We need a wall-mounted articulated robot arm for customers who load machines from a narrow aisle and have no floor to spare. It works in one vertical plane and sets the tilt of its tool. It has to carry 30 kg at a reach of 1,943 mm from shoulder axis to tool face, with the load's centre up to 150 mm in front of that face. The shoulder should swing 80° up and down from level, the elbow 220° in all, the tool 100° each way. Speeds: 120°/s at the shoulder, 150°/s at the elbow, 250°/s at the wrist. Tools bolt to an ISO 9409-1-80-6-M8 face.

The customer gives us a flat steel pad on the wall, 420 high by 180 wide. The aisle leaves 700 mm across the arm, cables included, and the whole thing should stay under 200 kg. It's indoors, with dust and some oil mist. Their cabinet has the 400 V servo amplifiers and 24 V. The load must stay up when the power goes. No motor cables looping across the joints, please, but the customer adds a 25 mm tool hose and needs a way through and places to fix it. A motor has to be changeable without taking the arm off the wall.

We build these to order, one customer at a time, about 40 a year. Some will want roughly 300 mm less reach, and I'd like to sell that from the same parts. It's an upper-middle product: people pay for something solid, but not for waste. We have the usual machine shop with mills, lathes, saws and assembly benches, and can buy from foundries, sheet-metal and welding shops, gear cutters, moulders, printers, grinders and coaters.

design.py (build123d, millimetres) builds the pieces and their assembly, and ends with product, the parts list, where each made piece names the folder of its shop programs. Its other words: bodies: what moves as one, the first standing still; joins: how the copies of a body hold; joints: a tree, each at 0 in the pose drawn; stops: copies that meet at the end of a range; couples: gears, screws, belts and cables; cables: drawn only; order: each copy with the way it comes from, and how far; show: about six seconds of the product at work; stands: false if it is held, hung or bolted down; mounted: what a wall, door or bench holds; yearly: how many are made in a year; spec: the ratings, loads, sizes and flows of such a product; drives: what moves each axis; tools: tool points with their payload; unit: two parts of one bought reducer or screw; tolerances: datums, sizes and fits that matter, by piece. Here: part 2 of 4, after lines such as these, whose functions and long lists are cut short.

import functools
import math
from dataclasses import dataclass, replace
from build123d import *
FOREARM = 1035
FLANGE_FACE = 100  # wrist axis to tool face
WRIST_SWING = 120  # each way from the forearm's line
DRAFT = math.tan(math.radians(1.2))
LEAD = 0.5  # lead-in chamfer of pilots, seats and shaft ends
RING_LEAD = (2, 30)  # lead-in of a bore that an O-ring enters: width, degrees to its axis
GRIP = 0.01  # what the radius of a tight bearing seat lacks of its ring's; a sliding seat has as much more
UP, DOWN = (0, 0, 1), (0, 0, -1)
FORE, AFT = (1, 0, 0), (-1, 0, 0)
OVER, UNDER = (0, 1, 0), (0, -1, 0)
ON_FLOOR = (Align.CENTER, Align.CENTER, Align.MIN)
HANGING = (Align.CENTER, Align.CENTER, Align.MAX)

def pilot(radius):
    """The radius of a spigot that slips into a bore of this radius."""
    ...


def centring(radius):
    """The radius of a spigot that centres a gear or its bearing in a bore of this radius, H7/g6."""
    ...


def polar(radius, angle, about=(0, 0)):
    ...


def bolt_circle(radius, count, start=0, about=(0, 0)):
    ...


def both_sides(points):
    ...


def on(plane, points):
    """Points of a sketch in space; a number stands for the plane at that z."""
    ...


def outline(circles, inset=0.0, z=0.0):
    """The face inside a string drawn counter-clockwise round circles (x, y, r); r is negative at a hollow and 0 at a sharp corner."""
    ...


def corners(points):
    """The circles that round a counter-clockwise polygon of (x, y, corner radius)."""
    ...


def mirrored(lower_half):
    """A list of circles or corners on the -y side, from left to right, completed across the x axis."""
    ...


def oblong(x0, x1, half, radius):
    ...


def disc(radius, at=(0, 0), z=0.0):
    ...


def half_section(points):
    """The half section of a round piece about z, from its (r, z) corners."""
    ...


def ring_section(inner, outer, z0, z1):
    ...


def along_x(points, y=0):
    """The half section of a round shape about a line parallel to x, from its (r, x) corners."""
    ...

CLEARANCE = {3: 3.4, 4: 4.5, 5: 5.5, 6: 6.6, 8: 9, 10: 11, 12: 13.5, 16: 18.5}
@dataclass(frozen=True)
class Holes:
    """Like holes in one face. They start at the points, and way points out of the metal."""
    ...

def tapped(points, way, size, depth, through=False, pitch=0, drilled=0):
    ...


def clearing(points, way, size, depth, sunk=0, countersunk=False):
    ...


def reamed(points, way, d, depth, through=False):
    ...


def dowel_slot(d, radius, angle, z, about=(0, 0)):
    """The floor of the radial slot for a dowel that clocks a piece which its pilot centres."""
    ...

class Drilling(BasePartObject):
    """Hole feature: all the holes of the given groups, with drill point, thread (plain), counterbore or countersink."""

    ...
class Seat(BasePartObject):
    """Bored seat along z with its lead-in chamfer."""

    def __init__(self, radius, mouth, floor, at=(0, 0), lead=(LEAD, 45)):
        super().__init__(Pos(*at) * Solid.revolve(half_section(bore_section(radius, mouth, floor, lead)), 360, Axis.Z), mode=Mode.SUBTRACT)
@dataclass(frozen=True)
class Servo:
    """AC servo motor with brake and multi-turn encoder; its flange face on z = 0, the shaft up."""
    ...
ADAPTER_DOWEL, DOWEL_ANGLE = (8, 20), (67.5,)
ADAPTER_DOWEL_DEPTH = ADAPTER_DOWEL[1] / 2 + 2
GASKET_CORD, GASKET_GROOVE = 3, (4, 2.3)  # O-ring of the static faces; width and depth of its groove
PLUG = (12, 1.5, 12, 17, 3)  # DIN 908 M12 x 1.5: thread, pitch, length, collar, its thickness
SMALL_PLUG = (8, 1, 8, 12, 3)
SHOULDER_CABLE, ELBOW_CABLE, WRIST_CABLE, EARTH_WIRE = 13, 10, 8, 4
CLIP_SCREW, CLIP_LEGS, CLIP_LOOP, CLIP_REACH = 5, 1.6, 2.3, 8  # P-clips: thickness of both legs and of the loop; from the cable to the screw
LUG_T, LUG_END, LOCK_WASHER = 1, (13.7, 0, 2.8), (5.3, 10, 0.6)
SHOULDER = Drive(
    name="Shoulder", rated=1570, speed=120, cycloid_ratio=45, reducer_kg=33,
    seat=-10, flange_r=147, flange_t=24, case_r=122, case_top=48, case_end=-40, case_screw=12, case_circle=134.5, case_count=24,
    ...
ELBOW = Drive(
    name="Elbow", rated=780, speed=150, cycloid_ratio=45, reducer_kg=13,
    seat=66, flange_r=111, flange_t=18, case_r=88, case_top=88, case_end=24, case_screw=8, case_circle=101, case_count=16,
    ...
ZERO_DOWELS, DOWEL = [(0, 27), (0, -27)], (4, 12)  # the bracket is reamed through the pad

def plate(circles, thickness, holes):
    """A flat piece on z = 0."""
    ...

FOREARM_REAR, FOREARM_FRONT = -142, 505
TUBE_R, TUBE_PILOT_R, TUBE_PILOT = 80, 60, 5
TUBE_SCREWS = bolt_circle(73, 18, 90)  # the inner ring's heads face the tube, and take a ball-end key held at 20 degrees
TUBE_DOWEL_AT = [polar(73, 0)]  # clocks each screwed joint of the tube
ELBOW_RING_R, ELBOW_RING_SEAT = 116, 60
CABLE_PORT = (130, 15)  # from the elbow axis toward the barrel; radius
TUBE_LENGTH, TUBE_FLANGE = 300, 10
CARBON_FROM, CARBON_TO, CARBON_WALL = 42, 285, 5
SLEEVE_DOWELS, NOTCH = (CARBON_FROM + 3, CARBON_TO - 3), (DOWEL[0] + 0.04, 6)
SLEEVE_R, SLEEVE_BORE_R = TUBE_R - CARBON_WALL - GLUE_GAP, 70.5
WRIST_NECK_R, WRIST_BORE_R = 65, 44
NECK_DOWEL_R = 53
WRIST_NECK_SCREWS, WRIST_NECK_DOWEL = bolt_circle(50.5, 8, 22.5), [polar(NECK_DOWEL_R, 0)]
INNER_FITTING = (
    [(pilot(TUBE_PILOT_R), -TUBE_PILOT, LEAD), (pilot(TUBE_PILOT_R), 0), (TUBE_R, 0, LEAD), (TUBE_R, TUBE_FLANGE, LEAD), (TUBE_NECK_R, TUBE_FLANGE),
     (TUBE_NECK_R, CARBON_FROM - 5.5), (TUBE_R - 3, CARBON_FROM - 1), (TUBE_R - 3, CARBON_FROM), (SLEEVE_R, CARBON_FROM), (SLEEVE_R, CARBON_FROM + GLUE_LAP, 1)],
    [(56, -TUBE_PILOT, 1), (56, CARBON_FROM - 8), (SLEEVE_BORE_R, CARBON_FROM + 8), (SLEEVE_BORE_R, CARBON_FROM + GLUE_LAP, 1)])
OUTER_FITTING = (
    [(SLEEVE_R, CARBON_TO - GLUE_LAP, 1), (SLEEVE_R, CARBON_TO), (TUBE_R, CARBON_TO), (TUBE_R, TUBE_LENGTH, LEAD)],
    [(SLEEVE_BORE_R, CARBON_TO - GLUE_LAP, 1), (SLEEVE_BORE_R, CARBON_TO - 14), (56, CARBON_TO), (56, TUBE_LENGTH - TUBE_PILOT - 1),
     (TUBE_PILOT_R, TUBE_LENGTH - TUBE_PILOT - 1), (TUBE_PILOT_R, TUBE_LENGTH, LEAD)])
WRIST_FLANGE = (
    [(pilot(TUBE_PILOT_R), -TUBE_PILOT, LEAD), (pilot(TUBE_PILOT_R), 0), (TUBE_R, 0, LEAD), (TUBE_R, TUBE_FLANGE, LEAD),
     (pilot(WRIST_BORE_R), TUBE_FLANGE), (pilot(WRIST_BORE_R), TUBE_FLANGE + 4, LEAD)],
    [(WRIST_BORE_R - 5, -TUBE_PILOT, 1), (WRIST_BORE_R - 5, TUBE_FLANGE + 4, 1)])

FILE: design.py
INNER_FITTING_HOLES = {"screws": clearing(on(0, TUBE_SCREWS), DOWN, 6, TUBE_FLANGE), "dowel": reamed(on(0, TUBE_DOWEL_AT), DOWN, DOWEL[0], 7)}
SLEEVE_HOLES = [reamed([(0, -SLEEVE_R, z)], UNDER, DOWEL[0], 19, through=True) for z in SLEEVE_DOWELS]
OUTER_FITTING_HOLES = {"screws": tapped(on(TUBE_LENGTH, TUBE_SCREWS), UP, 6, 11.5, drilled=13.5), "dowel": reamed(on(TUBE_LENGTH, TUBE_DOWEL_AT), UP, DOWEL[0], 8)}
WRIST_FLANGE_HOLES = {
    **INNER_FITTING_HOLES,
    "neck": clearing(on(-TUBE_PILOT, WRIST_NECK_SCREWS), DOWN, 6, TUBE_PILOT + TUBE_FLANGE, sunk=7),
}
NECK_SLOT_DEPTH = 7
NECK_SLOT = dowel_slot(DOWEL[0], NECK_DOWEL_R, 0, TUBE_FLANGE - NECK_SLOT_DEPTH)


def turned(profile, holes={}):
    outside, inside = profile
    with BuildPart() as piece:
        revolve(half_section(outside + (inside[::-1] or [(0, outside[-1][1]), (0, outside[0][1])])), Axis.Z)
        if holes:
            Drilling(*holes.values())
    return piece.part


def make_inner_tube_fitting():
    return turned(INNER_FITTING, INNER_FITTING_HOLES | {"sleeve": SLEEVE_HOLES[0]})


def make_outer_tube_fitting():
    return turned(OUTER_FITTING, OUTER_FITTING_HOLES | {"sleeve": SLEEVE_HOLES[1]})


def make_wrist_flange():
    with BuildPart() as flange:
        add(turned(WRIST_FLANGE, WRIST_FLANGE_HOLES))
        extrude(NECK_SLOT, NECK_SLOT_DEPTH, mode=Mode.SUBTRACT)
    return flange.part


def make_carbon_tube():
    with BuildPart() as tube:
        revolve(ring_section(TUBE_R - CARBON_WALL, TUBE_R, CARBON_FROM, CARBON_TO), Axis.Z)
        with Locations((0, -TUBE_R, CARBON_FROM), (0, -TUBE_R, CARBON_TO)):
            Box(NOTCH[0], 3 * CARBON_WALL, 2 * NOTCH[1], mode=Mode.SUBTRACT)
    return tube.part


def sleeve(inner, outer, z0, z1):
    with BuildPart() as ring:
        revolve(ring_section(inner, outer, z0, z1), Axis.Z)
    return ring.part


# ---------------------------------------------------------------- wrist housing (origin on the wrist axis)

WRIST_REAR = FOREARM_FRONT + TUBE_LENGTH + TUBE_FLANGE - FOREARM
WRIST_R, FORK_HALF, FORK_EDGE = 59, 98, 5
FORK_SHOULDER, FORK_ROOT, FORK_GAP = -174, -70, 68.5
FORK_HUB = (53, 52)  # radius and inner face of the bosses in the fork
WRIST_COVER_T, WRIST_COVER_R, WRIST_COVER_REAR = 3, 50, -164
WRIST_COVER_SEAT = FORK_HALF - WRIST_COVER_T
WRIST_COVER = mirrored([(WRIST_COVER_REAR + 5.5, 5.5 - WRIST_COVER_R, 5.5), (0, 0, WRIST_COVER_R)])
WRIST_COVER_SCREWS = both_sides([(-157, 43.5), (-27, 43.5)])
WRIST_CAPS, WRIST_CAP, WRIST_CAP_Z = (-143, -107), (32, 7), 75  # sealing caps over the holes through which the belt is checked
WRIST_CAP_HOLE = 14

# The wrist's drive lies inside housing and tilting body
WRIST_MOTOR = Servo(60, 38.5, 7, 153, 50, 2.5, 4, 70, 14, 30, (5, 2), 0, 1.9, 1.9, 2.2, 1.9)
WRIST_RATIO, WRIST_RATED, WRIST_PEAK, WRIST_SPEED = 100, 137, 333, 250
BELT_PITCH, BELT_WIDTH, BELT_TEETH, PULLEY_TEETH = 5, 15, 76, (24, 30)
BELT_CENTRES = 122.4
MOTOR_X, MOTOR_FACE, MOTOR_PLATE_T = -BELT_CENTRES, 62, 5
BELT_TAKE_UP, BELT_SLACK = 1.5, 2  # how far the motor slides each way
PULLEY_Z, BELT_Z, BELT_FLOOR = 67, 83, 73
POCKET_R = 46.5
LEDGE_CORNERS = [(-162.6, -28, 8), (-146, -44, 8), (-88, -44, 8)]
BELT_ROOM = mirrored([*corners([(LEDGE_CORNERS[0][0], 0, 0), *LEDGE_CORNERS, (-75, -35, 8), (-40, -35, 0), (-40, 0, 0)])[1:5],
                      (-math.sqrt((POCKET_R + 4) ** 2 - 39**2), -39, -4), (0, 0, POCKET_R)])
MOTOR_LEDGE = corners(mirrored([*LEDGE_CORNERS, (-79, -37.8, 8)]))
MOTOR_WAY = corners(mirrored([(LEDGE_CORNERS[0][0], -6.5, 5), (-127, -40.5, 5), (-118, -40.5, 3), (-81, -3.5, 3)]))
FLANGE_RELIEF = oblong(-168, -150, 14, 4)  # behind the motor's flange, for the belt's take-up
MOTOR_ROOM = corners(mirrored([(-186, -42, 10), (-117, -42, 6), (-80.5, -4, 3)]))
MOTOR_ROOM_HALF = 50
CABLE_WAY = corners(mirrored([*LEDGE_CORNERS[:2], (-112, -44, 4)]))  # past the motor into the far cheek's room
WRIST_CLIP = (-76, -15.5)
MOTOR_PLATE_SCREWS = both_sides([(-141, 35), (-100, 35)])
CARRIER_SEAT, CARRIER_R, CARRIER_PILOT_R, CARRIER_SCREWS = 60, 44.5, 33, bolt_circle(39, 6)
STUB_SEAT, STUB_R, STUB_PILOT_R, STUB_SCREWS = -66, 46, 36.5, bolt_circle(41.5, 8, 22.5)
CHEEK_DOWELS, CHEEK_DOWEL = bolt_circle(41.5, 4), (5, 16)
WRIST_GAUGE_X, WRIST_GAUGE_D = -5, 5
NECK_PLANE = Plane((WRIST_REAR, 0, 0), x_dir=OVER, z_dir=FORE)

WRIST_HOLES = {
    "near cover": tapped(on(WRIST_COVER_SEAT, WRIST_COVER_SCREWS), UP, 6, 11),
    "far cover": tapped(on(-WRIST_COVER_SEAT, WRIST_COVER_SCREWS), DOWN, 6, 11),
    "motor plate": tapped(on(MOTOR_FACE, MOTOR_PLATE_SCREWS), UP, 5, 14),
    "carrier": tapped(on(CARRIER_SEAT, CARRIER_SCREWS), UP, 4, CARRIER_SEAT - FORK_HUB[1], through=True),
    "stub": tapped(on(STUB_SEAT, STUB_SCREWS), DOWN, 5, -STUB_SEAT - FORK_HUB[1], through=True),
    "stub dowels": reamed(on(STUB_SEAT, CHEEK_DOWELS), DOWN, CHEEK_DOWEL[0], 9),
    "gauge": reamed([(WRIST_GAUGE_X, -WRIST_R, z) for z in (-76, -88)], UNDER, WRIST_GAUGE_D, 7),
    "clip": tapped(on(-BELT_FLOOR, [WRIST_CLIP]), DOWN, CLIP_SCREW, 10),
    "neck": tapped(on(NECK_PLANE, WRIST_NECK_SCREWS), AFT, 6, 14),
    "neck dowel": reamed(on(NECK_PLANE, WRIST_NECK_DOWEL), AFT, DOWEL[0], 8),
    "upper caps": Holes([(x, WRIST_R - WRIST_CAP[1] + 1, WRIST_CAP_Z) for x in WRIST_CAPS], OVER, WRIST_CAP_HOLE, 17, True),
    "lower caps": Holes([(x, WRIST_CAP[1] - 1 - WRIST_R, WRIST_CAP_Z) for x in WRIST_CAPS], UNDER, WRIST_CAP_HOLE, 17, True),
}
WRIST_CAP_PLANES = [Plane((x, side * WRIST_R, WRIST_CAP_Z), z_dir=(0, side, 0)) for side in (1, -1) for x in WRIST_CAPS]

BODY_R, BODY_HALF = 67, 50
BODY_CONE, BODY_END, BODY_FLAT = ((48, 40), (BODY_R, 64)), 84, 60  # (r, x) at each end of the cone


def wrist_blank():
    """The outside as it leaves the sand, before the fork is cored out."""
    plane = Plane((FORK_SHOULDER, 0, 0), x_dir=OVER, z_dir=FORE)
    flank = [(WRIST_R - 1, -FORK_HALF, FORK_EDGE), (WRIST_R + 1, 0, 0), (WRIST_R - 1, FORK_HALF, FORK_EDGE)]  # drafted from the middle
    square = outline(corners(flank + [(-y, -z, r) for y, z, r in flank]))
    angles = [side + a for side in (0, 180) for a in (-62, -38, 0, 38, 62)]
    round_end = Face(Wire([Edge.make_three_point_arc(*(polar(WRIST_NECK_R - 0.5, a + (b - a) % 360 * t) for t in (0, 0.5, 1)))
                           for a, b in zip(angles, angles[1:] + angles[:1])]))
    with BuildPart() as blank:
        extrude(NECK_PLANE * round_end, 10, dir=FORE)
        loft([NECK_PLANE.offset(10) * round_end, plane * square], ruled=True)
        extrude(plane * square, -FORK_SHOULDER, dir=FORE)
        nose = outline(corners([(0, -FORK_HALF, 0), *flank, (0, FORK_HALF, 0)]))
        revolve(Rot(0, 0, -90) * (Plane.XZ * nose), Axis.Z, 180)
    return blank.part


def fork_room():
    """What the tilting body sweeps, between the cheeks and in the two scoops at the fork's root."""
    scoop = [(0, BODY_CONE[0][1] - 1.5), (BODY_CONE[0][0] + 1.3, BODY_CONE[0][1] - 1.5), (FORK_GAP, BODY_CONE[1][1] - 1.2), (FORK_GAP, 150), (0, 150)]
    with BuildPart() as room:
        for side in (1, -1):
            revolve(Rot(0, 0, side * (WRIST_SWING + 0.5)) * along_x([(r - 0.1 * bool(r), x) for r, x in scoop]), Axis((0, 0, 0), (*polar(1, side * (WRIST_SWING + 0.5)), 0)))
        with Locations((FORK_ROOT, 0, 0)):
            Box(WRIST_R + 25 - FORK_ROOT, 2 * WRIST_R + 40, 2 * FORK_GAP, align=(Align.MIN, Align.CENTER, Align.CENTER))
        for side in (1, -1):
            revolve(ring_section(0, FORK_HUB[0], side * FORK_HUB[1], side * FORK_HALF), Axis.Z, mode=Mode.SUBTRACT)
    return room.part


def motor_room(prints=0):
    with BuildPart() as room:
        extrude(outline(MOTOR_ROOM, z=-MOTOR_ROOM_HALF), 2 * MOTOR_ROOM_HALF)
        extrude(outline(MOTOR_WAY, z=-FORK_HALF - prints), 2 * (FORK_HALF + prints))
        extrude(outline(FLANGE_RELIEF, z=MOTOR_FACE), MOTOR_FACE - MOTOR_ROOM_HALF + 2, dir=DOWN)
        extrude(outline(CABLE_WAY, 0.5, -BELT_FLOOR - 3), BELT_FLOOR + 5 - MOTOR_ROOM_HALF)
        extrude(NECK_PLANE.offset(-prints) * disc(WRIST_BORE_R - 3), 42 + prints)
    return room.part


@functools.cache
def make_wrist_housing():
    with BuildPart() as housing:
        add(wrist_blank())
        add(fork_room(), mode=Mode.SUBTRACT)
        add(motor_room(), mode=Mode.SUBTRACT)
        for side in (1, -1):
            extrude(outline(WRIST_COVER, -0.3, side * WRIST_COVER_SEAT), 5, dir=(0, 0, side), mode=Mode.SUBTRACT)
            extrude(outline(BELT_ROOM, z=side * BELT_FLOOR), FORK_HALF - BELT_FLOOR, dir=(0, 0, side), mode=Mode.SUBTRACT)
        extrude(outline(MOTOR_LEDGE, z=MOTOR_FACE), BELT_FLOOR - MOTOR_FACE, mode=Mode.SUBTRACT)
        revolve(ring_section(0, CARRIER_R + 0.5, CARRIER_SEAT, BELT_FLOOR), Axis.Z, mode=Mode.SUBTRACT)
        revolve(ring_section(0, POCKET_R, -BELT_FLOOR, STUB_SEAT), Axis.Z, mode=Mode.SUBTRACT)
        Seat(CARRIER_PILOT_R, CARRIER_SEAT, 0)
        Seat(STUB_PILOT_R, STUB_SEAT, 0)
        with Locations(NECK_PLANE):
            Seat(WRIST_BORE_R, 0, 5)
        with Locations(*WRIST_CAP_PLANES):
            Seat(WRIST_CAP[0] / 2, 0, 1 - WRIST_CAP[1])
        Drilling(*WRIST_HOLES.values())
    return housing.part


WRIST_COVER_HOLES = {"screws": clearing(on(WRIST_COVER_T, WRIST_COVER_SCREWS), UP, 6, WRIST_COVER_T)}


def make_wrist_cover():
    return plate(WRIST_COVER, WRIST_COVER_T, WRIST_COVER_HOLES)


MOTOR_PLATE = corners(mirrored([(-161, -26.5, 8), (-145, -42, 8), (-91, -42, 8), (-82.5, -33, 8)]))
MOTOR_PLATE_SLOT = (CLEARANCE[5] + BELT_TAKE_UP + BELT_SLACK, CLEARANCE[5])
MOTOR_PLATE_HOLES = {"motor": tapped(on(MOTOR_PLATE_T, bolt_circle(WRIST_MOTOR.screw_circle / 2, 4, 0, (MOTOR_X, 0))), UP, WRIST_MOTOR.screw, MOTOR_PLATE_T, through=True)}


def make_motor_plate():
    """Its slots let the motor slide to tighten the belt."""
    with BuildPart() as slide:
        with BuildSketch():
            add(outline(MOTOR_PLATE))
            with Locations((MOTOR_X, 0)):
                Circle(WRIST_MOTOR.pilot / 2 + 0.15, mode=Mode.SUBTRACT)
            with Locations(*[(x + (BELT_TAKE_UP - BELT_SLACK) / 2, y) for x, y in MOTOR_PLATE_SCREWS]):
                SlotOverall(*MOTOR_PLATE_SLOT, mode=Mode.SUBTRACT)
        extrude(amount=MOTOR_PLATE_T)
        Drilling(*MOTOR_PLATE_HOLES.values())
    return slide.part


# ---------------------------------------------------------------- tilting body (x toward the tool) and what turns in it

SPLINE_R, SPLINE_WIDTH, SPLINE_SEAT, SPLINE_SCREWS = 55, 14, 6, bolt_circle(50, 12, 15)  # strain wave set, size 32
CUP_PITCH_R, CUP_FACE, CUP_BOSS, CUP_BORE_R = 40.64, SPLINE_SEAT - 23.8, (26, 6.8), 13
CUP_SCREW, CUP_SCREWS = 8, bolt_circle(20, 8, 22.5)
GENERATOR_HUB = (15.7, 20.2)
ROLLER_BEARING, ROLLER_SEAT, ROLLER_PITCH_R = (55, 120, 15), -34, 42.5
ROLLER_OUTER_SCREWS, ROLLER_INNER_SCREWS, ROLLER_SINK = bolt_circle(52.5, 8, 22.5), bolt_circle(32.5, 8), 5.4
SUPPORT_BEARING, SUPPORT_SEAT = (50, 65, 7), 42
SUPPORT_R = (SUPPORT_BEARING[0] / 2 + GRIP / 2, SUPPORT_BEARING[1] / 2 + GRIP)  # tight on the carrier, sliding in the lid: the roller bearing alone sets the body
INPUT_BEARING, INPUT_SEATS = (15, 32, 9), (36, 55)  # tight on the shaft, sliding in the carrier
END_FLOAT = 0.2  # of a pair of ball bearings between their shoulders
INPUT_D, INPUT_KEY, INPUT_KEYS_AT = 14, (5, 16, 3), (16.5, 80)  # key: width, length, depth in the shaft
BODY_BORE_R = 43
FACE_CORD, FACE_GLAND = 1.5, 1.15  # O-rings inside the bolt circle of the circular spline; depth of their recesses
SPLINE_RING_R = 45.5
# Three lip seals and a cap shut the reducer's grease in; every bearing lies outside them
HUB_SEAL, LID_SEAL, INPUT_SEAL, HUB_CAP = (75, 90, 8), (48, 62, 7), (20, 30, 5), (22, 4)
HUB_SEAL_FLOOR, LID_SEAL_FLOOR, INPUT_SEAL_FLOOR = ROLLER_SEAT + 8.5, 40, 34
LID_TOP = 44
TOOL_PLANE = Plane((BODY_END, 0, 0), x_dir=OVER, z_dir=FORE)
TOOL_PILOT, TOOL_RIM, TOOL_BOSS_R = (50, 4), 7, 50
TOOL_SCREWS, TOOL_DOWEL_AT = bolt_circle(60, 16, 11.25), [polar(58, 0)]
BODY_PAD, BODY_PAD_AT = (22, 39, 3), (72.5, 0, 63.5)
BODY_PAD_SCREWS = both_sides([(-4.5, 6.5), (4.5, 6.5)])
BODY_PLUGS, BODY_PLUG_SEAT = [(7.5, -16), (-7.5, -16)], 62.5  # grease in and out
CONE_ANGLE = math.degrees(math.atan2(BODY_CONE[1][0] - BODY_CONE[0][0], BODY_CONE[1][1] - BODY_CONE[0][1]))
CONE_PORT = (*polar(20, CONE_ANGLE, BODY_CONE[0][::-1]), 0)  # a blind spare port, with its plug flush in the cone

BODY_HOLES = {
    "spline": tapped(on(SPLINE_SEAT, SPLINE_SCREWS), UP, 5, 13.5),
    "bearing": tapped(on(ROLLER_SEAT, ROLLER_OUTER_SCREWS), DOWN, 5, 12),
    "flange": tapped(on(TOOL_PLANE, TOOL_SCREWS), FORE, 5, 9),
    "dowel": reamed(on(TOOL_PLANE, TOOL_DOWEL_AT), FORE, DOWEL[0], 9),
    "pad": tapped(on(BODY_PAD_AT[2], [(BODY_PAD_AT[0] + x, y) for x, y in BODY_PAD_SCREWS]), UP, 3, 6),
    "gauge": reamed([(WRIST_GAUGE_X, -BODY_R, -26)], UNDER, WRIST_GAUGE_D, 9),
    "plugs": replace(tapped([(x, BODY_R, z) for x, z in BODY_PLUGS], OVER, SMALL_PLUG[0], 14, True, SMALL_PLUG[1], drilled=27), counterbore=(14, BODY_R - BODY_PLUG_SEAT)),
    "port": replace(tapped([CONE_PORT], (*polar(1, CONE_ANGLE + 90), 0), SMALL_PLUG[0], 14, pitch=SMALL_PLUG[1]), counterbore=(14, BODY_R - BODY_PLUG_SEAT)),
}


def body_blank(stock=0):
    half = BODY_HALF + stock
    with BuildPart() as blank:
        revolve(half_section([(0, -half), (BODY_R - DRAFT * half, -half), (BODY_R, 0), (BODY_R - DRAFT * half, half), (0, half)]), Axis.Z)
        revolve(along_x([(0, BODY_CONE[0][1] - 8), (BODY_CONE[0][0] - 6.3, BODY_CONE[0][1] - 8), BODY_CONE[1], (BODY_R, BODY_END), (0, BODY_END)]), Axis.X)
        fillet([e for e in blank.edges(Select.NEW) if abs(e.center().Z) < half - 0.1], 3)
    return blank.part


@functools.cache
def make_tilting_body():
    with BuildPart() as body:
        add(body_blank())
        for side in (1, -1):
            with Locations((BODY_FLAT, 0, side * (BODY_HALF + 10))):
                Box(3 * BODY_R, 3 * BODY_R, 20, align=(Align.MAX, Align.CENTER, Align.CENTER), mode=Mode.SUBTRACT)
        with Locations(BODY_PAD_AT):
            Box(2 * BODY_PAD[0], 2 * BODY_R, 10, align=ON_FLOOR, mode=Mode.SUBTRACT)
        Seat(SPLINE_R, BODY_HALF, SPLINE_SEAT)
        Seat(ROLLER_BEARING[1] / 2, -BODY_HALF, ROLLER_SEAT)
        with Locations((0, 0, -BODY_HALF)):
            Cylinder(ROLLER_BEARING[1] / 2 + 2, BODY_HALF, align=HANGING, mode=Mode.SUBTRACT)
        Seat(HUB_SEAL[1] / 2, ROLLER_SEAT, HUB_SEAL_FLOOR)
        revolve(half_section([(0, HUB_SEAL_FLOOR), (BODY_BORE_R, HUB_SEAL_FLOOR), (BODY_BORE_R, SPLINE_SEAT - FACE_GLAND), (SPLINE_RING_R, SPLINE_SEAT - FACE_GLAND),
                              (SPLINE_RING_R, SPLINE_SEAT), (0, SPLINE_SEAT)]), Axis.Z, mode=Mode.SUBTRACT)
        with Locations(TOOL_PLANE):
            Seat(TOOL_PILOT[0], 0, -TOOL_PILOT[1] - 0.5)
        Drilling(*BODY_HOLES.values())
    return body.part


TOOL_T = FLANGE_FACE - BODY_END
TOOL_FLANGE = (  # tool face to ISO 9409-1-80-6-M8: rim 100 h8, recess 50 H7, six M8 and a dowel of 8 H7 on a circle of 80
    [(pilot(TOOL_PILOT[0]), -TOOL_PILOT[1], LEAD), (pilot(TOOL_PILOT[0]), 0), (BODY_R, 0, LEAD), (BODY_R, TOOL_RIM, LEAD), (TOOL_BOSS_R, TOOL_RIM), (TOOL_BOSS_R, TOOL_T, LEAD)],
    [(21, -TOOL_PILOT[1], LEAD), (21, TOOL_T - 8), (25, TOOL_T - 8), (25, TOOL_T, LEAD)])
TOOL_FLANGE_HOLES = {
    "screws": clearing(on(TOOL_RIM, TOOL_SCREWS), UP, 5, TOOL_RIM, sunk=2),
    "tool": tapped(on(TOOL_T, bolt_circle(40, 6, 30)), UP, 8, TOOL_T + TOOL_PILOT[1], through=True),
    "tool dowel": reamed(on(TOOL_T, [polar(40, 0)]), UP, 8, 10),
    "dowel": reamed(on(0, TOOL_DOWEL_AT), DOWN, DOWEL[0], 5),  # blind, so the dowel can't drop out
}
BODY_PAD_OUTLINE = corners(mirrored([(2 - BODY_PAD[0] / 2, -BODY_PAD[1] / 2, 1), (BODY_PAD[0] / 2, -BODY_PAD[1] / 2, 1)]) + [(-BODY_PAD[0] / 2 - 1.5, 0, 40)])
BODY_PAD_HOLES = {"screws": clearing(on(BODY_PAD[2], BODY_PAD_SCREWS), UP, 3, BODY_PAD[2], countersunk=True)}

LID_FACE, LID_ROOF, LID_SHOULDER = SPLINE_SEAT + SPLINE_WIDTH, LID_SEAL_FLOOR - LID_SEAL[2] - 0.5, SUPPORT_SEAT - 0.6
LID = (
    [(centring(SPLINE_R), LID_FACE, LEAD), (centring(SPLINE_R), LID_TOP, LEAD), (44, LID_TOP), (44, BODY_HALF, LEAD)],
    [(SPLINE_RING_R, LID_FACE), (SPLINE_RING_R, LID_FACE + FACE_GLAND), (BODY_BORE_R, LID_FACE + FACE_GLAND), (BODY_BORE_R, LID_ROOF),
     (LID_SEAL[1] / 2, LID_ROOF, LEAD), (LID_SEAL[1] / 2, LID_SEAL_FLOOR), (29, LID_SEAL_FLOOR), (29, LID_SHOULDER), (SUPPORT_R[1], LID_SHOULDER), (SUPPORT_R[1], BODY_HALF, LEAD)])
LID_HOLES = {"screws": clearing(on(LID_TOP, SPLINE_SCREWS), UP, 5, LID_TOP - LID_FACE)}

# Hub and stub meet in the roller bearing's bore, where four dowels pass the wrist's torque: 4.4 kN each at its peak. Four more pass it on to the cheek.
# All eight holes go through the stub, and those of hub and cheek are reamed through it with the pieces screwed together; the three stay a marked set.
ROLLER_FAR, ROLLER_PILOT_R = ROLLER_SEAT - ROLLER_BEARING[2], centring(ROLLER_BEARING[0] / 2)
STUB_END, STUB_TIP = STUB_SEAT - 8, ROLLER_FAR + 4
HUB_DOWELS, HUB_DOWEL, HUB_DOWEL_SUNK = bolt_circle(19, 4), (8, 35), 2.5
HUB_END, HUB_TOP, HUB_CAP_SEAT = STUB_TIP + 0.5, ROLLER_SEAT + 9, STUB_TIP + 5.5
WRIST_HUB = (  # holds the flexspline still, on the inner ring of the roller bearing
    [(ROLLER_PILOT_R, HUB_END, LEAD), (ROLLER_PILOT_R, ROLLER_SEAT), (HUB_SEAL[0] / 2, ROLLER_SEAT, LEAD), (HUB_SEAL[0] / 2, HUB_TOP, 0.7),
     (CUP_BOSS[0], HUB_TOP), (CUP_BOSS[0], CUP_FACE, LEAD), (centring(CUP_BORE_R), CUP_FACE), (centring(CUP_BORE_R), CUP_FACE + 5, LEAD)],
    [(HUB_CAP[0] / 2, HUB_END, LEAD), (HUB_CAP[0] / 2, HUB_CAP_SEAT), (10, HUB_CAP_SEAT), (10, CUP_FACE + 5, LEAD)])
WRIST_HUB_HOLES = {"bearing": clearing(on(HUB_TOP, ROLLER_INNER_SCREWS), UP, 5, HUB_TOP - ROLLER_SEAT), "cup": tapped(on(CUP_FACE, CUP_SCREWS), UP, CUP_SCREW, 12.5),
                   "dowels": reamed(on(HUB_END, HUB_DOWELS), DOWN, HUB_DOWEL[0], 8.7)}
CUP_RING, CUP_RING_T = (12.5, 27.5), 3
CUP_RING_HOLES = {"screws": clearing(on(CUP_RING_T, CUP_SCREWS), UP, CUP_SCREW, CUP_RING_T)}

STUB = (  # goes through the far cheek into the roller bearing
    [(STUB_R, STUB_END, LEAD), (STUB_R, STUB_SEAT, LEAD), (centring(STUB_PILOT_R), STUB_SEAT), (centring(STUB_PILOT_R), ROLLER_FAR, LEAD),
     (ROLLER_PILOT_R, ROLLER_FAR), (ROLLER_PILOT_R, STUB_TIP, LEAD)], [])
STUB_HOLES = {"cheek": clearing(on(STUB_END, STUB_SCREWS), DOWN, 5, STUB_SEAT - STUB_END),
              "cheek dowels": reamed(on(STUB_END, CHEEK_DOWELS), DOWN, CHEEK_DOWEL[0], STUB_SEAT - STUB_END, through=True),
              "bearing": clearing(on(STUB_END, ROLLER_INNER_SCREWS), DOWN, 5, ROLLER_FAR - STUB_END, sunk=7),
              "hub dowels": reamed(on(STUB_END, HUB_DOWELS), DOWN, HUB_DOWEL[0], STUB_TIP - STUB_END, through=True)}

CARRIER_END, CARRIER_NOSE = INPUT_SEATS[1] + INPUT_BEARING[2], INPUT_SEAL_FLOOR - INPUT_SEAL[2] - 0.5
INPUT_SEAT_R, INPUT_FLOOR = INPUT_BEARING[1] / 2 + GRIP, INPUT_SEATS[0] - END_FLOAT
SUPPORT_FROM, SUPPORT_TOP = SUPPORT_SEAT - 0.5, SUPPORT_SEAT + SUPPORT_BEARING[2]
CARRIER = (  # goes through the near cheek with the support bearing on it; the input shaft slides into it afterwards
    [(LID_SEAL[0] / 2, CARRIER_NOSE, 1.2), (LID_SEAL[0] / 2, SUPPORT_FROM), (SUPPORT_R[0], SUPPORT_FROM, 0.3), (SUPPORT_R[0], SUPPORT_TOP), (27.5, SUPPORT_TOP), (27.5, BODY_HALF + 1),
     (centring(CARRIER_PILOT_R), BODY_HALF + 1, LEAD), (centring(CARRIER_PILOT_R), CARRIER_SEAT), (CARRIER_R, CARRIER_SEAT, LEAD), (CARRIER_R, CARRIER_END, LEAD)],
    [(INPUT_SEAL[1] / 2, CARRIER_NOSE, LEAD), (INPUT_SEAL[1] / 2, INPUT_SEAL_FLOOR), (14, INPUT_SEAL_FLOOR), (14, INPUT_FLOOR), (INPUT_SEAT_R, INPUT_FLOOR), (INPUT_SEAT_R, CARRIER_END, LEAD)])
CARRIER_HOLES = {"screws": clearing(on(CARRIER_END, CARRIER_SCREWS), UP, 4, CARRIER_END - CARRIER_SEAT)}
RETAINER_R, RETAINER_T = (14.2, CARRIER_R), 2  # keeps the input bearings in
RETAINER_HOLES = {"screws": clearing(on(RETAINER_T, CARRIER_SCREWS), UP, 4, RETAINER_T)}
SPACER_Z = (INPUT_SEATS[0] + INPUT_BEARING[2], INPUT_SEATS[1])
INPUT_SPACER = ([(10, z, 0.3) for z in SPACER_Z], [(INPUT_BEARING[0] / 2 + 0.05, z, 0.3) for z in SPACER_Z])

CIRCLIP_Z, CIRCLIP = CARRIER_END, (14.3, 1, 1.3)  # DIN 471 15: groove diameter, thickness, width of the groove
INPUT_END, INPUT_COLLAR, JOURNAL_R = SPLINE_SEAT + 0.5, SPLINE_SEAT + GENERATOR_HUB[1], INPUT_BEARING[0] / 2 + 0.003
INPUT_SHAFT = (  # its collar is wider than the key stands, so the key passes the seal's lip
    [(INPUT_D / 2 - 0.01, INPUT_END, 1), (INPUT_D / 2 - 0.01, INPUT_COLLAR), (INPUT_SEAL[0] / 2, INPUT_COLLAR, 0.8), (INPUT_SEAL[0] / 2, INPUT_SEATS[0], 0.3),
     (JOURNAL_R, INPUT_SEATS[0]), (JOURNAL_R, CIRCLIP_Z), (CIRCLIP[0] / 2, CIRCLIP_Z), (CIRCLIP[0] / 2, CIRCLIP_Z + CIRCLIP[2]), (JOURNAL_R, CIRCLIP_Z + CIRCLIP[2]),
     (JOURNAL_R, PULLEY_Z, 0.2), (INPUT_D / 2 - 0.01, PULLEY_Z), (INPUT_D / 2 - 0.01, PULLEY_Z + 25, LEAD)], [])
CENTRE_HOLE = 3  # depth
INPUT_SHAFT_HOLES = {"end": tapped([(0, 0, INPUT_END)], DOWN, 5, 12)}


def make_tool_flange():
    return turned(TOOL_FLANGE, TOOL_FLANGE_HOLES)


def make_body_pad():
    return plate(BODY_PAD_OUTLINE, BODY_PAD[2], BODY_PAD_HOLES)


def make_body_lid():
    return turned(LID, LID_HOLES)


def make_wrist_hub():
    return turned(WRIST_HUB, WRIST_HUB_HOLES)


def make_flexspline_ring():
    with BuildPart() as ring:
        revolve(ring_section(*CUP_RING, 0, CUP_RING_T), Axis.Z)
        Drilling(*CUP_RING_HOLES.values())
    return ring.part


def make_wrist_stub():
    return turned(STUB, STUB_HOLES)


def make_input_carrier():
    return turned(CARRIER, CARRIER_HOLES)


def make_input_retainer():
    with BuildPart() as ring:
        revolve(ring_section(*RETAINER_R, 0, RETAINER_T), Axis.Z)
        Drilling(*RETAINER_HOLES.values())
    return ring.part


def make_input_spacer():
    return turned(INPUT_SPACER)


def make_input_shaft():
    with BuildPart() as shaft:
        add(turned(INPUT_SHAFT, INPUT_SHAFT_HOLES))
        with BuildSketch(Plane.YZ.offset(INPUT_D / 2 - INPUT_KEY[2])):  # keyways, DIN 6885 A
            with Locations(*[(0, z) for z in INPUT_KEYS_AT]):
                SlotOverall(INPUT_KEY[1], INPUT_KEY[0], rotation=90)
        extrude(amount=INPUT_KEY[2], mode=Mode.SUBTRACT)
        with Locations((0, 0, INPUT_SHAFT[0][-1][1])):
            Cone(0, CENTRE_HOLE / math.sqrt(3), CENTRE_HOLE, align=HANGING, mode=Mode.SUBTRACT)
    return shaft.part


# ---------------------------------------------------------------- made pieces of the shoulder and elbow drives

BACKLASH = 0.05  # of each gear, times the module
TUBE_WALL, TUBE_COLLAR = 3, (4, 4)  # cable tube: wall; how far its collar stands out, and its length
PORT_THREAD, EARTH_THREAD, SOCKET_THREAD, ANCHOR_THREAD = (20, 1.5), (12, 1.5), (25, 1.5), (32, 1.5)
PINION_TRACK = 9
ANCHOR_DEPTH = 14  # of the thread at the mouth of a cable tube
ANCHOR_GRIP = (14, 32)  # a split gland squeezes the cables between these heights
ANCHOR_HOLES = {ELBOW_CABLE: (0, -5.2), WRIST_CABLE: (0, 5.8), EARTH_WIRE: (7.5, 0.8)}

# The socket box stands over the mouth of the shoulder's cable tube; its open side on z = 0
BOX_X, BOX_HALF, BOX_R, BOX_HEIGHT = (-31, 106), 56, 14, 100
BOX_WALL, BOX_ROOF, BOX_FLANGE, BOX_SCREW, BOX_EARS = 3, 6, 6, 5, (12, 62)
BOX_SOCKETS = {SHOULDER_CABLE: (40, -33), ELBOW_CABLE: (-4, -33), WRIST_CABLE: (0, 33)}
BOX_GLAND, BOX_EARTH_GLAND, SOCKET_HOLE, SOCKET_BACK = (86, 33), (46, 33), SOCKET_THREAD[0] + 0.4, 8
BOX_SCREWS = both_sides([(x, BOX_HALF + 6) for x in BOX_EARS])
BOX_OUTLINE = oblong(*BOX_X, BOX_HALF, BOX_R)

BOX_FLANGE_OUTLINE = corners(mirrored([(BOX_X[0], -BOX_HALF, BOX_R), (BOX_EARS[0] - 19, -BOX_HALF, 10.5), (BOX_EARS[0] - 7, -BOX_HALF - 12, 10.5),
                                       (BOX_EARS[1] + 7, -BOX_HALF - 12, 10.5), (BOX_EARS[1] + 19, -BOX_HALF, 10.5), (BOX_X[1], -BOX_HALF, BOX_R)]))
BOX_HOLES = {
    "screws": clearing(on(-BOX_FLANGE, BOX_SCREWS), DOWN, BOX_SCREW, BOX_FLANGE),
    "gland": tapped(on(-BOX_HEIGHT, [BOX_GLAND]), DOWN, PORT_THREAD[0], BOX_ROOF, True, PORT_THREAD[1]),
    "earth gland": tapped(on(-BOX_HEIGHT, [BOX_EARTH_GLAND]), DOWN, EARTH_THREAD[0], BOX_ROOF, True, EARTH_THREAD[1]),
    "sockets": Holes(on(-BOX_HEIGHT, BOX_SOCKETS.values()), DOWN, SOCKET_HOLE, BOX_ROOF, True),
}


def make_socket_box():
    with BuildPart() as box:
        extrude(outline(BOX_FLANGE_OUTLINE), -BOX_FLANGE)
        extrude(outline(BOX_OUTLINE), -BOX_HEIGHT)
        extrude(outline(BOX_OUTLINE, BOX_WALL), BOX_ROOF - BOX_HEIGHT, mode=Mode.SUBTRACT)
        Drilling(*BOX_HOLES.values())
    return box.part


def anchor_thread(z, way):
    return tapped([(0, 0, z)], way, ANCHOR_THREAD[0], ANCHOR_DEPTH, True, ANCHOR_THREAD[1])


# The elbow's hood carries its cable tube on beside the motor, so that the cables have room to twist; its shoulder on z = 0
HOOD_R, HOOD_BORE_R, HOOD_LENGTH, HOOD_NOSE, HOOD_RELIEF = 19.5, 13, 150, 13, (14.9, 3)
HOOD_THREAD = anchor_thread(HOOD_LENGTH, UP)
HOOD_SOCKET = HOOD_LENGTH - ANCHOR_DEPTH - 5
ELBOW_HOOD = (
    [(ANCHOR_THREAD[0] / 2, -HOOD_NOSE, 1.2), (ANCHOR_THREAD[0] / 2, -HOOD_RELIEF[1]), (HOOD_RELIEF[0], -HOOD_RELIEF[1]), (HOOD_RELIEF[0], 0), (HOOD_R, 0, LEAD), (HOOD_R, HOOD_LENGTH, LEAD)],
    [(HOOD_BORE_R, -HOOD_NOSE, 1), (HOOD_BORE_R, HOOD_SOCKET - 3), (HOOD_THREAD.d / 2, HOOD_SOCKET), (HOOD_THREAD.d / 2, HOOD_LENGTH, 0.7)])


def make_elbow_hood():
    return turned(ELBOW_HOOD, {"gland": HOOD_THREAD})


def adapter_holes(d):
    holes = {
        "screws": clearing(on(d.outside, d.adapter_points()), DOWN, d.adapter_screw, d.adapter_t, sunk=d.adapter_screw + 1),
        "motor": tapped(on(d.motor_face, d.motor.holes(d.motor_at)), DOWN, d.motor.screw, 1.6 * d.motor.screw, drilled=d.far - d.motor_face - 4),
        "anchor": anchor_thread(d.outside, DOWN),
        "plugs": tapped(on(d.outside, both_sides([(d.room_x, d.room_r - 14)])), DOWN, PLUG[0], PLUG[2] + 3, True, PLUG[1], drilled=d.inside - d.outside),
    }
    if d is ELBOW:
        return holes | {"socket": tapped([(CABLE_PORT[0], 0, d.outside)], DOWN, PORT_THREAD[0], 12, True, PORT_THREAD[1], drilled=d.adapter_t)}
    return holes | {"box": tapped(on(d.outside, BOX_SCREWS), DOWN, BOX_SCREW, 12)}


def adapter_slot(d):
    return dowel_slot(ADAPTER_DOWEL[0], d.adapter_circle, DOWEL_ANGLE[0], d.far - ADAPTER_DOWEL_DEPTH, (d.room_x, 0))


def motor_pocket(d):
    half = d.motor.flange / 2 + 1
    return oblong(d.motor_at[0] - half, d.motor_at[0] + half, half, 10.5)


def adapter_seats(d):
    """Undersides of the centre gear's bearing, the cable tube's seal and the pinion's seal."""
    bearing = d.inside - d.bearing[2]
    return bearing, bearing - 2 - d.seal[2], d.motor_face + d.motor.pilot_length + 0.5


def passages(d):
    """Radii of the adapter's holes for the cable tube and the pinion."""
    return d.seal[0] / 2 + 2, d.pinion_seal[0] / 2 + 1


def motor_adapter(d):
    bearing_floor, tube_seal_floor, pilot_floor = adapter_seats(d)
    groove_r = d.room_r + 5
    with BuildPart() as adapter:
        extrude(outline(d.adapter_outline, z=d.outside), d.adapter_t)
        revolve(Pos(d.room_x, 0, 0) * half_section([(0, d.far), (centring(d.room_r), d.far), (centring(d.room_r), d.inside, LEAD), (0, d.inside)]), Axis((d.room_x, 0, 0), UP))
        revolve(Pos(d.room_x, 0, 0) * ring_section(groove_r - GASKET_GROOVE[0] / 2, groove_r + GASKET_GROOVE[0] / 2, d.far - GASKET_GROOVE[1], d.far),
                Axis((d.room_x, 0, 0), UP), mode=Mode.SUBTRACT)
        Seat(d.bearing[1] / 2 + GRIP, d.inside, bearing_floor)
        revolve(ring_section(0, d.bearing[1] / 2 - 2.5, bearing_floor - 1.5, bearing_floor), Axis.Z, mode=Mode.SUBTRACT)
        Seat(d.seal[1] / 2, bearing_floor - 1.5, tube_seal_floor)
        extrude(outline(motor_pocket(d), z=d.outside), d.motor_sink, mode=Mode.SUBTRACT)
        Seat(d.motor.pilot / 2, d.motor_face, pilot_floor, at=d.motor_at)
        Seat(d.pinion_seal[1] / 2, pilot_floor, pilot_floor + d.pinion_seal[2], at=d.motor_at)
        for at, r, floor in zip(((0, 0), d.motor_at), passages(d), (d.outside + ANCHOR_DEPTH, d.outside)):
            extrude(disc(r, at, floor), d.inside - floor, mode=Mode.SUBTRACT)
        extrude(adapter_slot(d), ADAPTER_DOWEL_DEPTH, mode=Mode.SUBTRACT)
        Drilling(*adapter_holes(d).values())
    return adapter.part


def make_shoulder_motor_adapter():
    return motor_adapter(SHOULDER)


def make_elbow_motor_adapter():
    return motor_adapter(ELBOW)


def gear_outline(module, teeth, z):
    """Involute teeth of 20 degrees, the first one on +x."""
    pitch = module * teeth / 2
    base, tip, root = pitch * math.cos(math.radians(20)), pitch + module, pitch - 1.25 * module

    def half_tooth(r):
        def involute(radius):
            angle = math.acos(min(1, base / radius))
            return math.tan(angle) - angle
        return math.degrees(module * (math.pi / 2 - BACKLASH) / (2 * pitch) + involute(pitch) - involute(r))

    flank = [(r, half_tooth(r)) for r in (pitch + module * k for k in (-0.9, -0.5, 0, 0.5, 1))]
    foot = (root, flank[0][1] + math.degrees(0.25 * module / root))
    edges = []
    for k in range(teeth):
        turn = 360 * k / teeth
        rise, fall = ([(*polar(r, turn + side * a), z) for r, a in [foot, *flank]] for side in (-1, 1))
        edges += [Edge.make_line(*rise[:2]), Edge.make_spline(rise[1:]), Edge.make_three_point_arc(rise[-1], (*polar(tip, turn), z), fall[-1]),
                  Edge.make_spline(fall[:0:-1]), Edge.make_line(fall[1], fall[0]),
                  Edge.make_three_point_arc(fall[0], (*polar(root, turn + 180 / teeth), z), (*polar(root, turn + 360 / teeth - foot[1]), z))]
    return Face(Wire(edges))


def wheel_profile(d):
    top, low, r = d.wheel_top, d.wheel_top - d.wheel_width, d.module * (d.wheel_teeth + 2) / 2
    recess, bore = low + d.wheel_screw + 1, d.gear_r
    return [(r, low), (r, top)], [(r - 8 * d.module, low), (r - 8 * d.module - 3, recess), (bore, recess, LEAD), (bore, top, LEAD)]


def wheel_holes(d):
    return {"screws": clearing(on(d.wheel_top - d.wheel_width + d.wheel_screw + 1, d.wheel_points), DOWN, d.wheel_screw, d.wheel_width - d.wheel_screw - 1)}


def centre_wheel(d):
    with BuildPart() as wheel:
        extrude(gear_outline(d.module, d.wheel_teeth, d.wheel_top - d.wheel_width), d.wheel_width)
        inside = wheel_profile(d)[1]
        revolve(half_section([(0, inside[0][1]), *inside[:2], inside[2][:2], (inside[2][0], d.wheel_top), (0, d.wheel_top)]), Axis.Z, mode=Mode.SUBTRACT)
        Seat(inside[2][0], d.wheel_top, d.wheel_top - 2)
        Seat(inside[2][0], inside[2][1], inside[2][1] + 2)
        Drilling(*wheel_holes(d).values())
    return wheel.part


def pinion_profile(d):
    """Heights from the motor's flange face."""
    low, top = d.motor.pilot_length + 1, d.motor.shaft_length + 2
    teeth, r, bore = top - d.wheel_width - 4, d.module * (d.pinion_teeth + 2) / 2, d.motor.shaft / 2
    track, neck = d.pinion_seal[0] / 2, low + PINION_TRACK
    return [(track, low, LEAD), (track, neck, 0.8), (d.pinion_neck, neck), (d.pinion_neck, teeth), (r, teeth), (r, top)], [(bore, low, LEAD), (bore, top, LEAD)]


def pinion(d):
    outside, inside = pinion_profile(d)
    low, teeth, top, bore = outside[0][1], outside[-2][1], outside[-1][1], inside[0][0]
    with BuildPart() as gear:
        revolve(half_section([(0, low), *outside[:-2], (0, teeth)]), Axis.Z)
        extrude(gear_outline(d.module, d.pinion_teeth, teeth), top - teeth)
        Seat(bore, low, top)
        Seat(bore, top, low)
        with Locations((0, 0, low)):  # keyway, DIN 6885
            Box(bore + d.motor.key[1] + 0.3, d.motor.key[0], top - low, align=(Align.MIN, Align.CENTER, Align.MIN), mode=Mode.SUBTRACT)
    return gear.part


def end_disc_size(d):
    """Bore, diameter and thickness of the disc that holds a pinion on its shaft; laid on with sealant, it also shuts the keyway."""
    return CLEARANCE[d.motor.end_screw], d.motor.shaft + d.motor.end_screw, 10 if d is SHOULDER else 8


def cable_tube_profile(d):
    r, low, collar = d.seal[0] / 2, d.outside + ANCHOR_DEPTH + 1.5, d.face - TUBE_COLLAR[1]
    seat = r + 0.5 + round(r / 900, 3)  # pressed into the carrier
    return ([(r, low, 1), (r, collar - 12), (seat, collar - 12, 0.3), (seat, collar), (r + TUBE_COLLAR[0], collar), (r + TUBE_COLLAR[0], d.face, LEAD)],
            [(r - TUBE_WALL, low, 1), (r - TUBE_WALL, d.face, 3)])


def make_shoulder_centre_wheel():
    return centre_wheel(SHOULDER)


def make_elbow_centre_wheel():
    return centre_wheel(ELBOW)


def make_shoulder_pinion():
    return pinion(SHOULDER)


def make_elbow_pinion():
    return pinion(ELBOW)


def make_shoulder_pinion_disc():
    return washer(*end_disc_size(SHOULDER))


def make_elbow_pinion_disc():
    return washer(*end_disc_size(ELBOW))


def make_shoulder_cable_tube():
    return turned(cable_tube_profile(SHOULDER))


def make_elbow_cable_tube():
    return turned(cable_tube_profile(ELBOW))


ELBOW_RING_TOP = ELBOW.seat + ELBOW.flange_t + 2
ELBOW_RING_BORE_R = ELBOW.case_r + RING_LEAD[0]  # the case's O-ring passes it untouched
ELBOW_RING = ([(ELBOW_RING_R, ELBOW_RING_SEAT, LEAD), (ELBOW_RING_R, ELBOW_RING_TOP, 1)],
              [(ELBOW_RING_BORE_R, ELBOW_RING_SEAT, LEAD), (ELBOW_RING_BORE_R, ELBOW.seat, LEAD), (ELBOW.flange_r + 0.3, ELBOW.seat), (ELBOW.flange_r + 0.3, ELBOW_RING_TOP, LEAD)])
ELBOW_RING_HOLES = {"screws": clearing(on(ELBOW.seat, ELBOW.case_points), UP, ELBOW.case_screw, ELBOW.seat - ELBOW_RING_SEAT)}


def make_elbow_ring():
    return turned(ELBOW_RING, ELBOW_RING_HOLES)


# ---------------------------------------------------------------- bought: screws, seals, bearings

CAP_HEAD = {3: (5.5, 2.5), 4: (7, 3), 5: (8.5, 4), 6: (10, 5), 8: (13, 6), 10: (16, 8), 12: (18, 10)}  # diameter, key
BUTTON_HEAD = {4: (7.6, 2.2, 2.5), 5: (9.5, 2.75, 3), 6: (10.5, 3.3, 4)}  # diameter, height, key
SUNK_KEY = {3: 2, 5: 3, 6: 4}
WASHERS = {5: (5.3, 10, 1), 6: (6.4, 12, 1.6)}
LARGE_WASHER = (5.5, 18, 2)


def socketed(profile, top, key, depth):
    with BuildPart() as screw:
        revolve(half_section(profile), Axis.Z)
        with BuildSketch(Plane.XY.offset(top)):
            RegularPolygon(key / 2, 6, major_radius=False)
        extrude(amount=-depth, mode=Mode.SUBTRACT)
    return screw.part


@functools.cache
def screw(standard, d, length):
    shank = [(0, -length), (d / 2, -length, 0.08 * d)]
    if standard == "ISO4762":
        head, key = CAP_HEAD[d]
        return socketed([*shank, (d / 2, 0), (head / 2, 0), (head / 2, d, 0.09 * d), (0, d)], d, key, 0.55 * d)
    if standard == "ISO7380":
        head, high, key = BUTTON_HEAD[d]
        return socketed([*shank, (d / 2, 0), (head / 2, 0), (head / 2, 0.15 * high), (0.42 * head, 0.6 * high), (0.26 * head, high), (0, high)], high, key, 0.6 * high)
    return socketed([*shank, (d / 2, -0.62 * d), (1.12 * d, 0), (0, 0)], 0, SUNK_KEY[d], 0.4 * d)


def screw_plug(d, pitch, length, collar, thick):
    return socketed([(0, -length), (d / 2, -length, 0.6), (d / 2, 0), (collar / 2, 0), (collar / 2, thick, 0.6), (0, thick)], thick, d / 2, 5)


def washer(bore, outside, thick):
    return sleeve(bore / 2, outside / 2, 0, thick)


def dowel(d, length):
    return turned(([(d / 2, 0, d / 10), (d / 2, length, d / 10)], []))


def o_ring(bore, cord):
    with BuildPart() as ring:
        Torus((bore + cord) / 2, cord / 2)
    return ring.part


def lip_seal(shaft, outside, width):
    """Drawn as it is before fitting; its open side, toward the grease, is up."""
    r, room = shaft / 2, (outside - shaft) / 2
    case = [(0.93, 0), (1.012, 0.1), (1.012, 0.9), (0.93, 1), (0.76, 1), (0.72, 0.95), (0.72, 0.28)]
    lip = [(0.3, 0.28), (0.25, 0.42), (0.3, 0.56), (0.38, 0.62), (0.38, 0.88), (0.3, 0.95), (0.23, 0.95), (-0.06, 0.72), (0.205, 0.28), (0.22, 0)]
    with BuildPart() as seal:
        revolve(half_section([(r + a * room, b * width) for a, b in case] + [(r + a * width, b * width) for a, b in lip]), Axis.Z)
    return seal.part


def sealing_cap(d, width):
    """Rubber-covered steel cap, 0.3 larger than its bore; its closed face is up."""
    r = d / 2 + 0.15
    with BuildPart() as cap:
        revolve(half_section([(0, width - 2), (r - 2.5, width - 2), (r - 2.5, 0), (r, 0, 0.6), (r, width, 0.6), (0, width)]), Axis.Z)
    return cap.part


def bearing_ring(bore, outside, width, inner):
    """One ring of a ball bearing; the row of balls is drawn as a bead on the inner one."""
    mid, room = (bore + outside) / 4, (outside - bore) / 2
    ball = 0.27 * room
    with BuildPart() as ring:
        revolve(ring_section(bore / 2, mid - 0.19 * room, 0, width) if inner else ring_section(mid + 0.19 * room, outside / 2, 0, width), Axis.Z)
        with Locations((0, 0, width / 2)):
            Torus(mid, ball + 0.03 * (not inner), mode=Mode.ADD if inner else Mode.SUBTRACT)
    return ring.part


def parallel_key(width, length):
    with BuildPart() as key:
        with BuildSketch(Plane.YZ):
            SlotOverall(length, width, rotation=90)
        extrude(amount=width)
    return key.part


def p_clip(cable):
    """Band and rubber lining as one; its screw stands at the origin, and the cable runs along x on its -y side."""
    _, y, z = clip_eye(cable)
    with BuildPart() as clip:
        with BuildSketch(Plane.YZ):
            with Locations((y, 0)):
                Rectangle(6 - y, CLIP_LEGS, align=Align.MIN)
            with Locations((y, z)):
                Circle(z)
                Circle(cable / 2, mode=Mode.SUBTRACT)
        extrude(amount=6, both=True)
        Cylinder(WASHERS[CLIP_SCREW][0] / 2, CLIP_LEGS, align=ON_FLOOR, mode=Mode.SUBTRACT)
    return clip.part


def clip_eye(cable):
    return 0, -cable / 2 - CLIP_REACH, cable / 2 + CLIP_LOOP


def make_earth_lug():
    end, _, barrel = LUG_END
    with BuildPart() as lug:
        with BuildSketch():
            Circle(4.75)
            Rectangle(8, 4.8, align=(Align.MIN, Align.CENTER))
            Circle(WASHERS[CLIP_SCREW][0] / 2, mode=Mode.SUBTRACT)
        extrude(amount=LUG_T)
        with BuildSketch(Plane.YZ.offset(end)):
            with Locations((0, barrel)):
                Circle(barrel)
                Circle(barrel - LUG_T, mode=Mode.SUBTRACT)
        extrude(amount=-6.2)
    return lug.part


def make_circlip():
    with BuildPart() as clip:
        with BuildSketch():
            with Locations((-0.4, 0)):
                Circle(CIRCLIP[0] / 2 + 1.9)
            Circle(CIRCLIP[0] / 2, mode=Mode.SUBTRACT)
            Rectangle(CIRCLIP[0], 1.5, align=(Align.MIN, Align.CENTER), mode=Mode.SUBTRACT)
        extrude(amount=CIRCLIP[1])
    return clip.part


# ---------------------------------------------------------------- bought: cycloidal reducers (pins, lobes and teeth are not drawn)

ECCENTRIC, REDUCER_SEAL_W, CASE_WALL = 1.5, 7, 9
POST_TURN, CRANK_TURN = 30, 90


def reducer_levels(d):
    """Undersides of: the first main bearing, the two discs, the second bearing, the carrier, the crank gears."""
    first = d.case_top - REDUCER_SEAL_W - 1 - d.band
    discs = (first - 1 - d.disc, first - 2 - 2 * d.disc)
    second = discs[1] - 1 - d.band
    return first, discs, second, second - 5, second - 7 - d.disc


def main_bearing(d):
    return 2 * (d.case_r - CASE_WALL - d.band), 2 * (d.case_r - CASE_WALL), d.band


def case_ring(d):
    """Bore of the O-ring on the case's spigot, and its height."""
    return round(2 * (d.case_r - GASKET_GROOVE[1])), d.seat - 16


def case_holes(d):
    return clearing(on(d.seat + d.flange_t, d.case_points), UP, d.case_screw, d.flange_t)


def reducer_case(d):
    first, discs, second, _, _ = reducer_levels(d)
    bore, top, (ring_bore, ring_z) = d.case_r - CASE_WALL, d.seat + d.flange_t, case_ring(d)
    low, high = ring_z - GASKET_GROOVE[0] / 2, ring_z + GASKET_GROOVE[0] / 2
    spigot = centring(d.case_r)
    with BuildPart() as case:
        revolve(half_section([(bore, d.case_end), (spigot, d.case_end, 1), (spigot, low), (ring_bore / 2, low), (ring_bore / 2, high), (spigot, high), (spigot, d.seat),
                              (d.flange_r, d.seat, 1), (d.flange_r, top, 1.5), (d.case_r, top), (d.case_r, d.case_top, 1), (bore, d.case_top),
                              (bore, first), (bore - 3, first), (bore - 3, second + d.band), (bore, second + d.band)]), Axis.Z)
        Drilling(case_holes(d))
    return case.part


def carrier_holes(d):
    """For the arm's screws, and the outlets of the grease, which so flows through the reducer from the adapter's plugs."""
    depth = d.face - d.case_top - 4
    return {"screws": tapped(on(d.face, d.output_points), UP, d.output_screw, depth, drilled=depth + 0.5),
            "outlets": tapped(on(d.face, d.drain_points), UP, SMALL_PLUG[0], SMALL_PLUG[2] + 2, True, SMALL_PLUG[1], drilled=d.face - reducer_levels(d)[0])}


def reducer_carrier(d):
    first, discs, second, low, _ = reducer_levels(d)
    hub, bore, tube = main_bearing(d)[0] / 2, d.bearing[0] / 2 + 1, d.seal[0] / 2 + 0.5
    collar = d.face - TUBE_COLLAR[1]
    with BuildPart() as carrier:
        revolve(half_section([(bore, first), (hub, first), (hub, d.case_top + 2), (pilot(d.output_r), d.case_top + 2), (pilot(d.output_r), d.face, 1),
                              (tube + TUBE_COLLAR[0], d.face), (tube + TUBE_COLLAR[0], collar), (tube, collar), (tube, collar - 12), (bore, collar - 12)]), Axis.Z)
        seat, shoulder = d.bearing[1] / 2, low + d.bearing[2] + END_FLOAT
        revolve(half_section([(seat, low), (hub, low), (hub, second + d.band), (seat - 2, second + d.band), (seat - 2, shoulder), (seat, shoulder)]), Axis.Z)
        with Locations((0, 0, second)):
            with PolarLocations(d.crank_r + 4, 3, POST_TURN):  # posts through the discs
                Cylinder(0.85 * d.crank_d, first - second + 1, align=ON_FLOOR)
        with Locations((0, 0, low)):
            with PolarLocations(d.crank_r, 3, CRANK_TURN):
                Cylinder(d.crank_d / 2, first + 8 - low, align=ON_FLOOR, mode=Mode.SUBTRACT)
        Drilling(*carrier_holes(d).values())
    return carrier.part


def reducer_disc(d):
    with BuildPart() as lobed:
        with BuildSketch():
            Circle(d.case_r - CASE_WALL - 3.5 - ECCENTRIC)
            Circle(d.bearing[0] / 2 + 1 + ECCENTRIC, mode=Mode.SUBTRACT)
            with PolarLocations(d.crank_r + 4, 3, POST_TURN):
                Circle(0.85 * d.crank_d + ECCENTRIC + 0.5, mode=Mode.SUBTRACT)
            with PolarLocations(d.crank_r, 3, CRANK_TURN):
                Circle(d.crank_d / 2 + 4, mode=Mode.SUBTRACT)
        extrude(amount=d.disc)
    return lobed.part


def reducer_crank(d):
    first, discs, _, _, gear = reducer_levels(d)
    with BuildPart() as crank:
        extrude(disc(d.crank_d / 2, z=gear), first + 8 - gear)
        extrude(disc(d.crank_r - d.gear_r - 0.5, z=gear), d.disc)
        for z, side in zip(discs, (1, -1)):
            extrude(disc(d.crank_d / 2 + 4, (side * ECCENTRIC, 0), z), d.disc)
    return crank.part


def centre_gear_holes(d):
    return tapped(on(d.wheel_top, d.wheel_points), DOWN, d.wheel_screw, 12, through=True)


def reducer_centre_gear(d):
    """It runs between two shouldered ball bearings, one in the carrier and one in the motor adapter."""
    r, flange, bore = d.bearing[0] / 2, d.bearing[0] / 2 + 15, d.seal[0] / 2 + 2
    low, shoulder = d.inside - d.bearing[2], reducer_levels(d)[3]
    top = shoulder + d.bearing[2]
    return turned(([(r + GRIP / 2, low, LEAD), (r + GRIP / 2, d.inside), (d.gear_r, d.inside, 0.3), (d.gear_r, d.wheel_top), (flange, d.wheel_top), (flange, d.wheel_top + 12),
                    (d.gear_r, d.wheel_top + 12), (d.gear_r, shoulder), (r, shoulder), (r, top, LEAD)], [(bore, low), (bore, top)]), {"wheel": centre_gear_holes(d)})


# ---------------------------------------------------------------- bought: servo motors

SOCKET_LENGTH = 16


def motor_levels(m):
    """From the flange back: start and end of stator, rear bearing, brake and encoder."""
    return [[-round(m.length * k) for k in span] for span in ((0.16, 0.58), (0.62, 0.67), (0.7, 0.83), (0.86, 0.95))]


def corner_flat(m):
    """The corners are cut away so far for the screws."""
    return m.screw_circle / 2 - CAP_HEAD[m.screw][0] / 2 - 1


def socket_thread(m):
    d, _, thread = plug_size(m)
    return Holes([tuple(motor_socket(m).origin)], tuple(motor_socket(m).z_dir), d - 4, thread, True, d - 4, 1, thread)


def motor_socket(m):
    """Where the plug meets the motor, z outward. The wrist's has its socket sunk in a corner, under the far cover; the elbow's has an angled one."""
    if m is WRIST_MOTOR:
        return Plane((*polar(corner_flat(m), -45), 8.5 - m.length), z_dir=(*polar(1, -45), 0))
    if m is ELBOW.motor:
        return Plane((0, -m.flange / 2 - 11, 28 - m.length), z_dir=DOWN)
    return Plane((m.flange / 2 + SOCKET_LENGTH, 0, 28 - m.length), z_dir=FORE)


def motor_bearing(m):
    return m.shaft + 6, 2 * m.shaft + 6, motor_levels(m)[1][0] - motor_levels(m)[1][1]
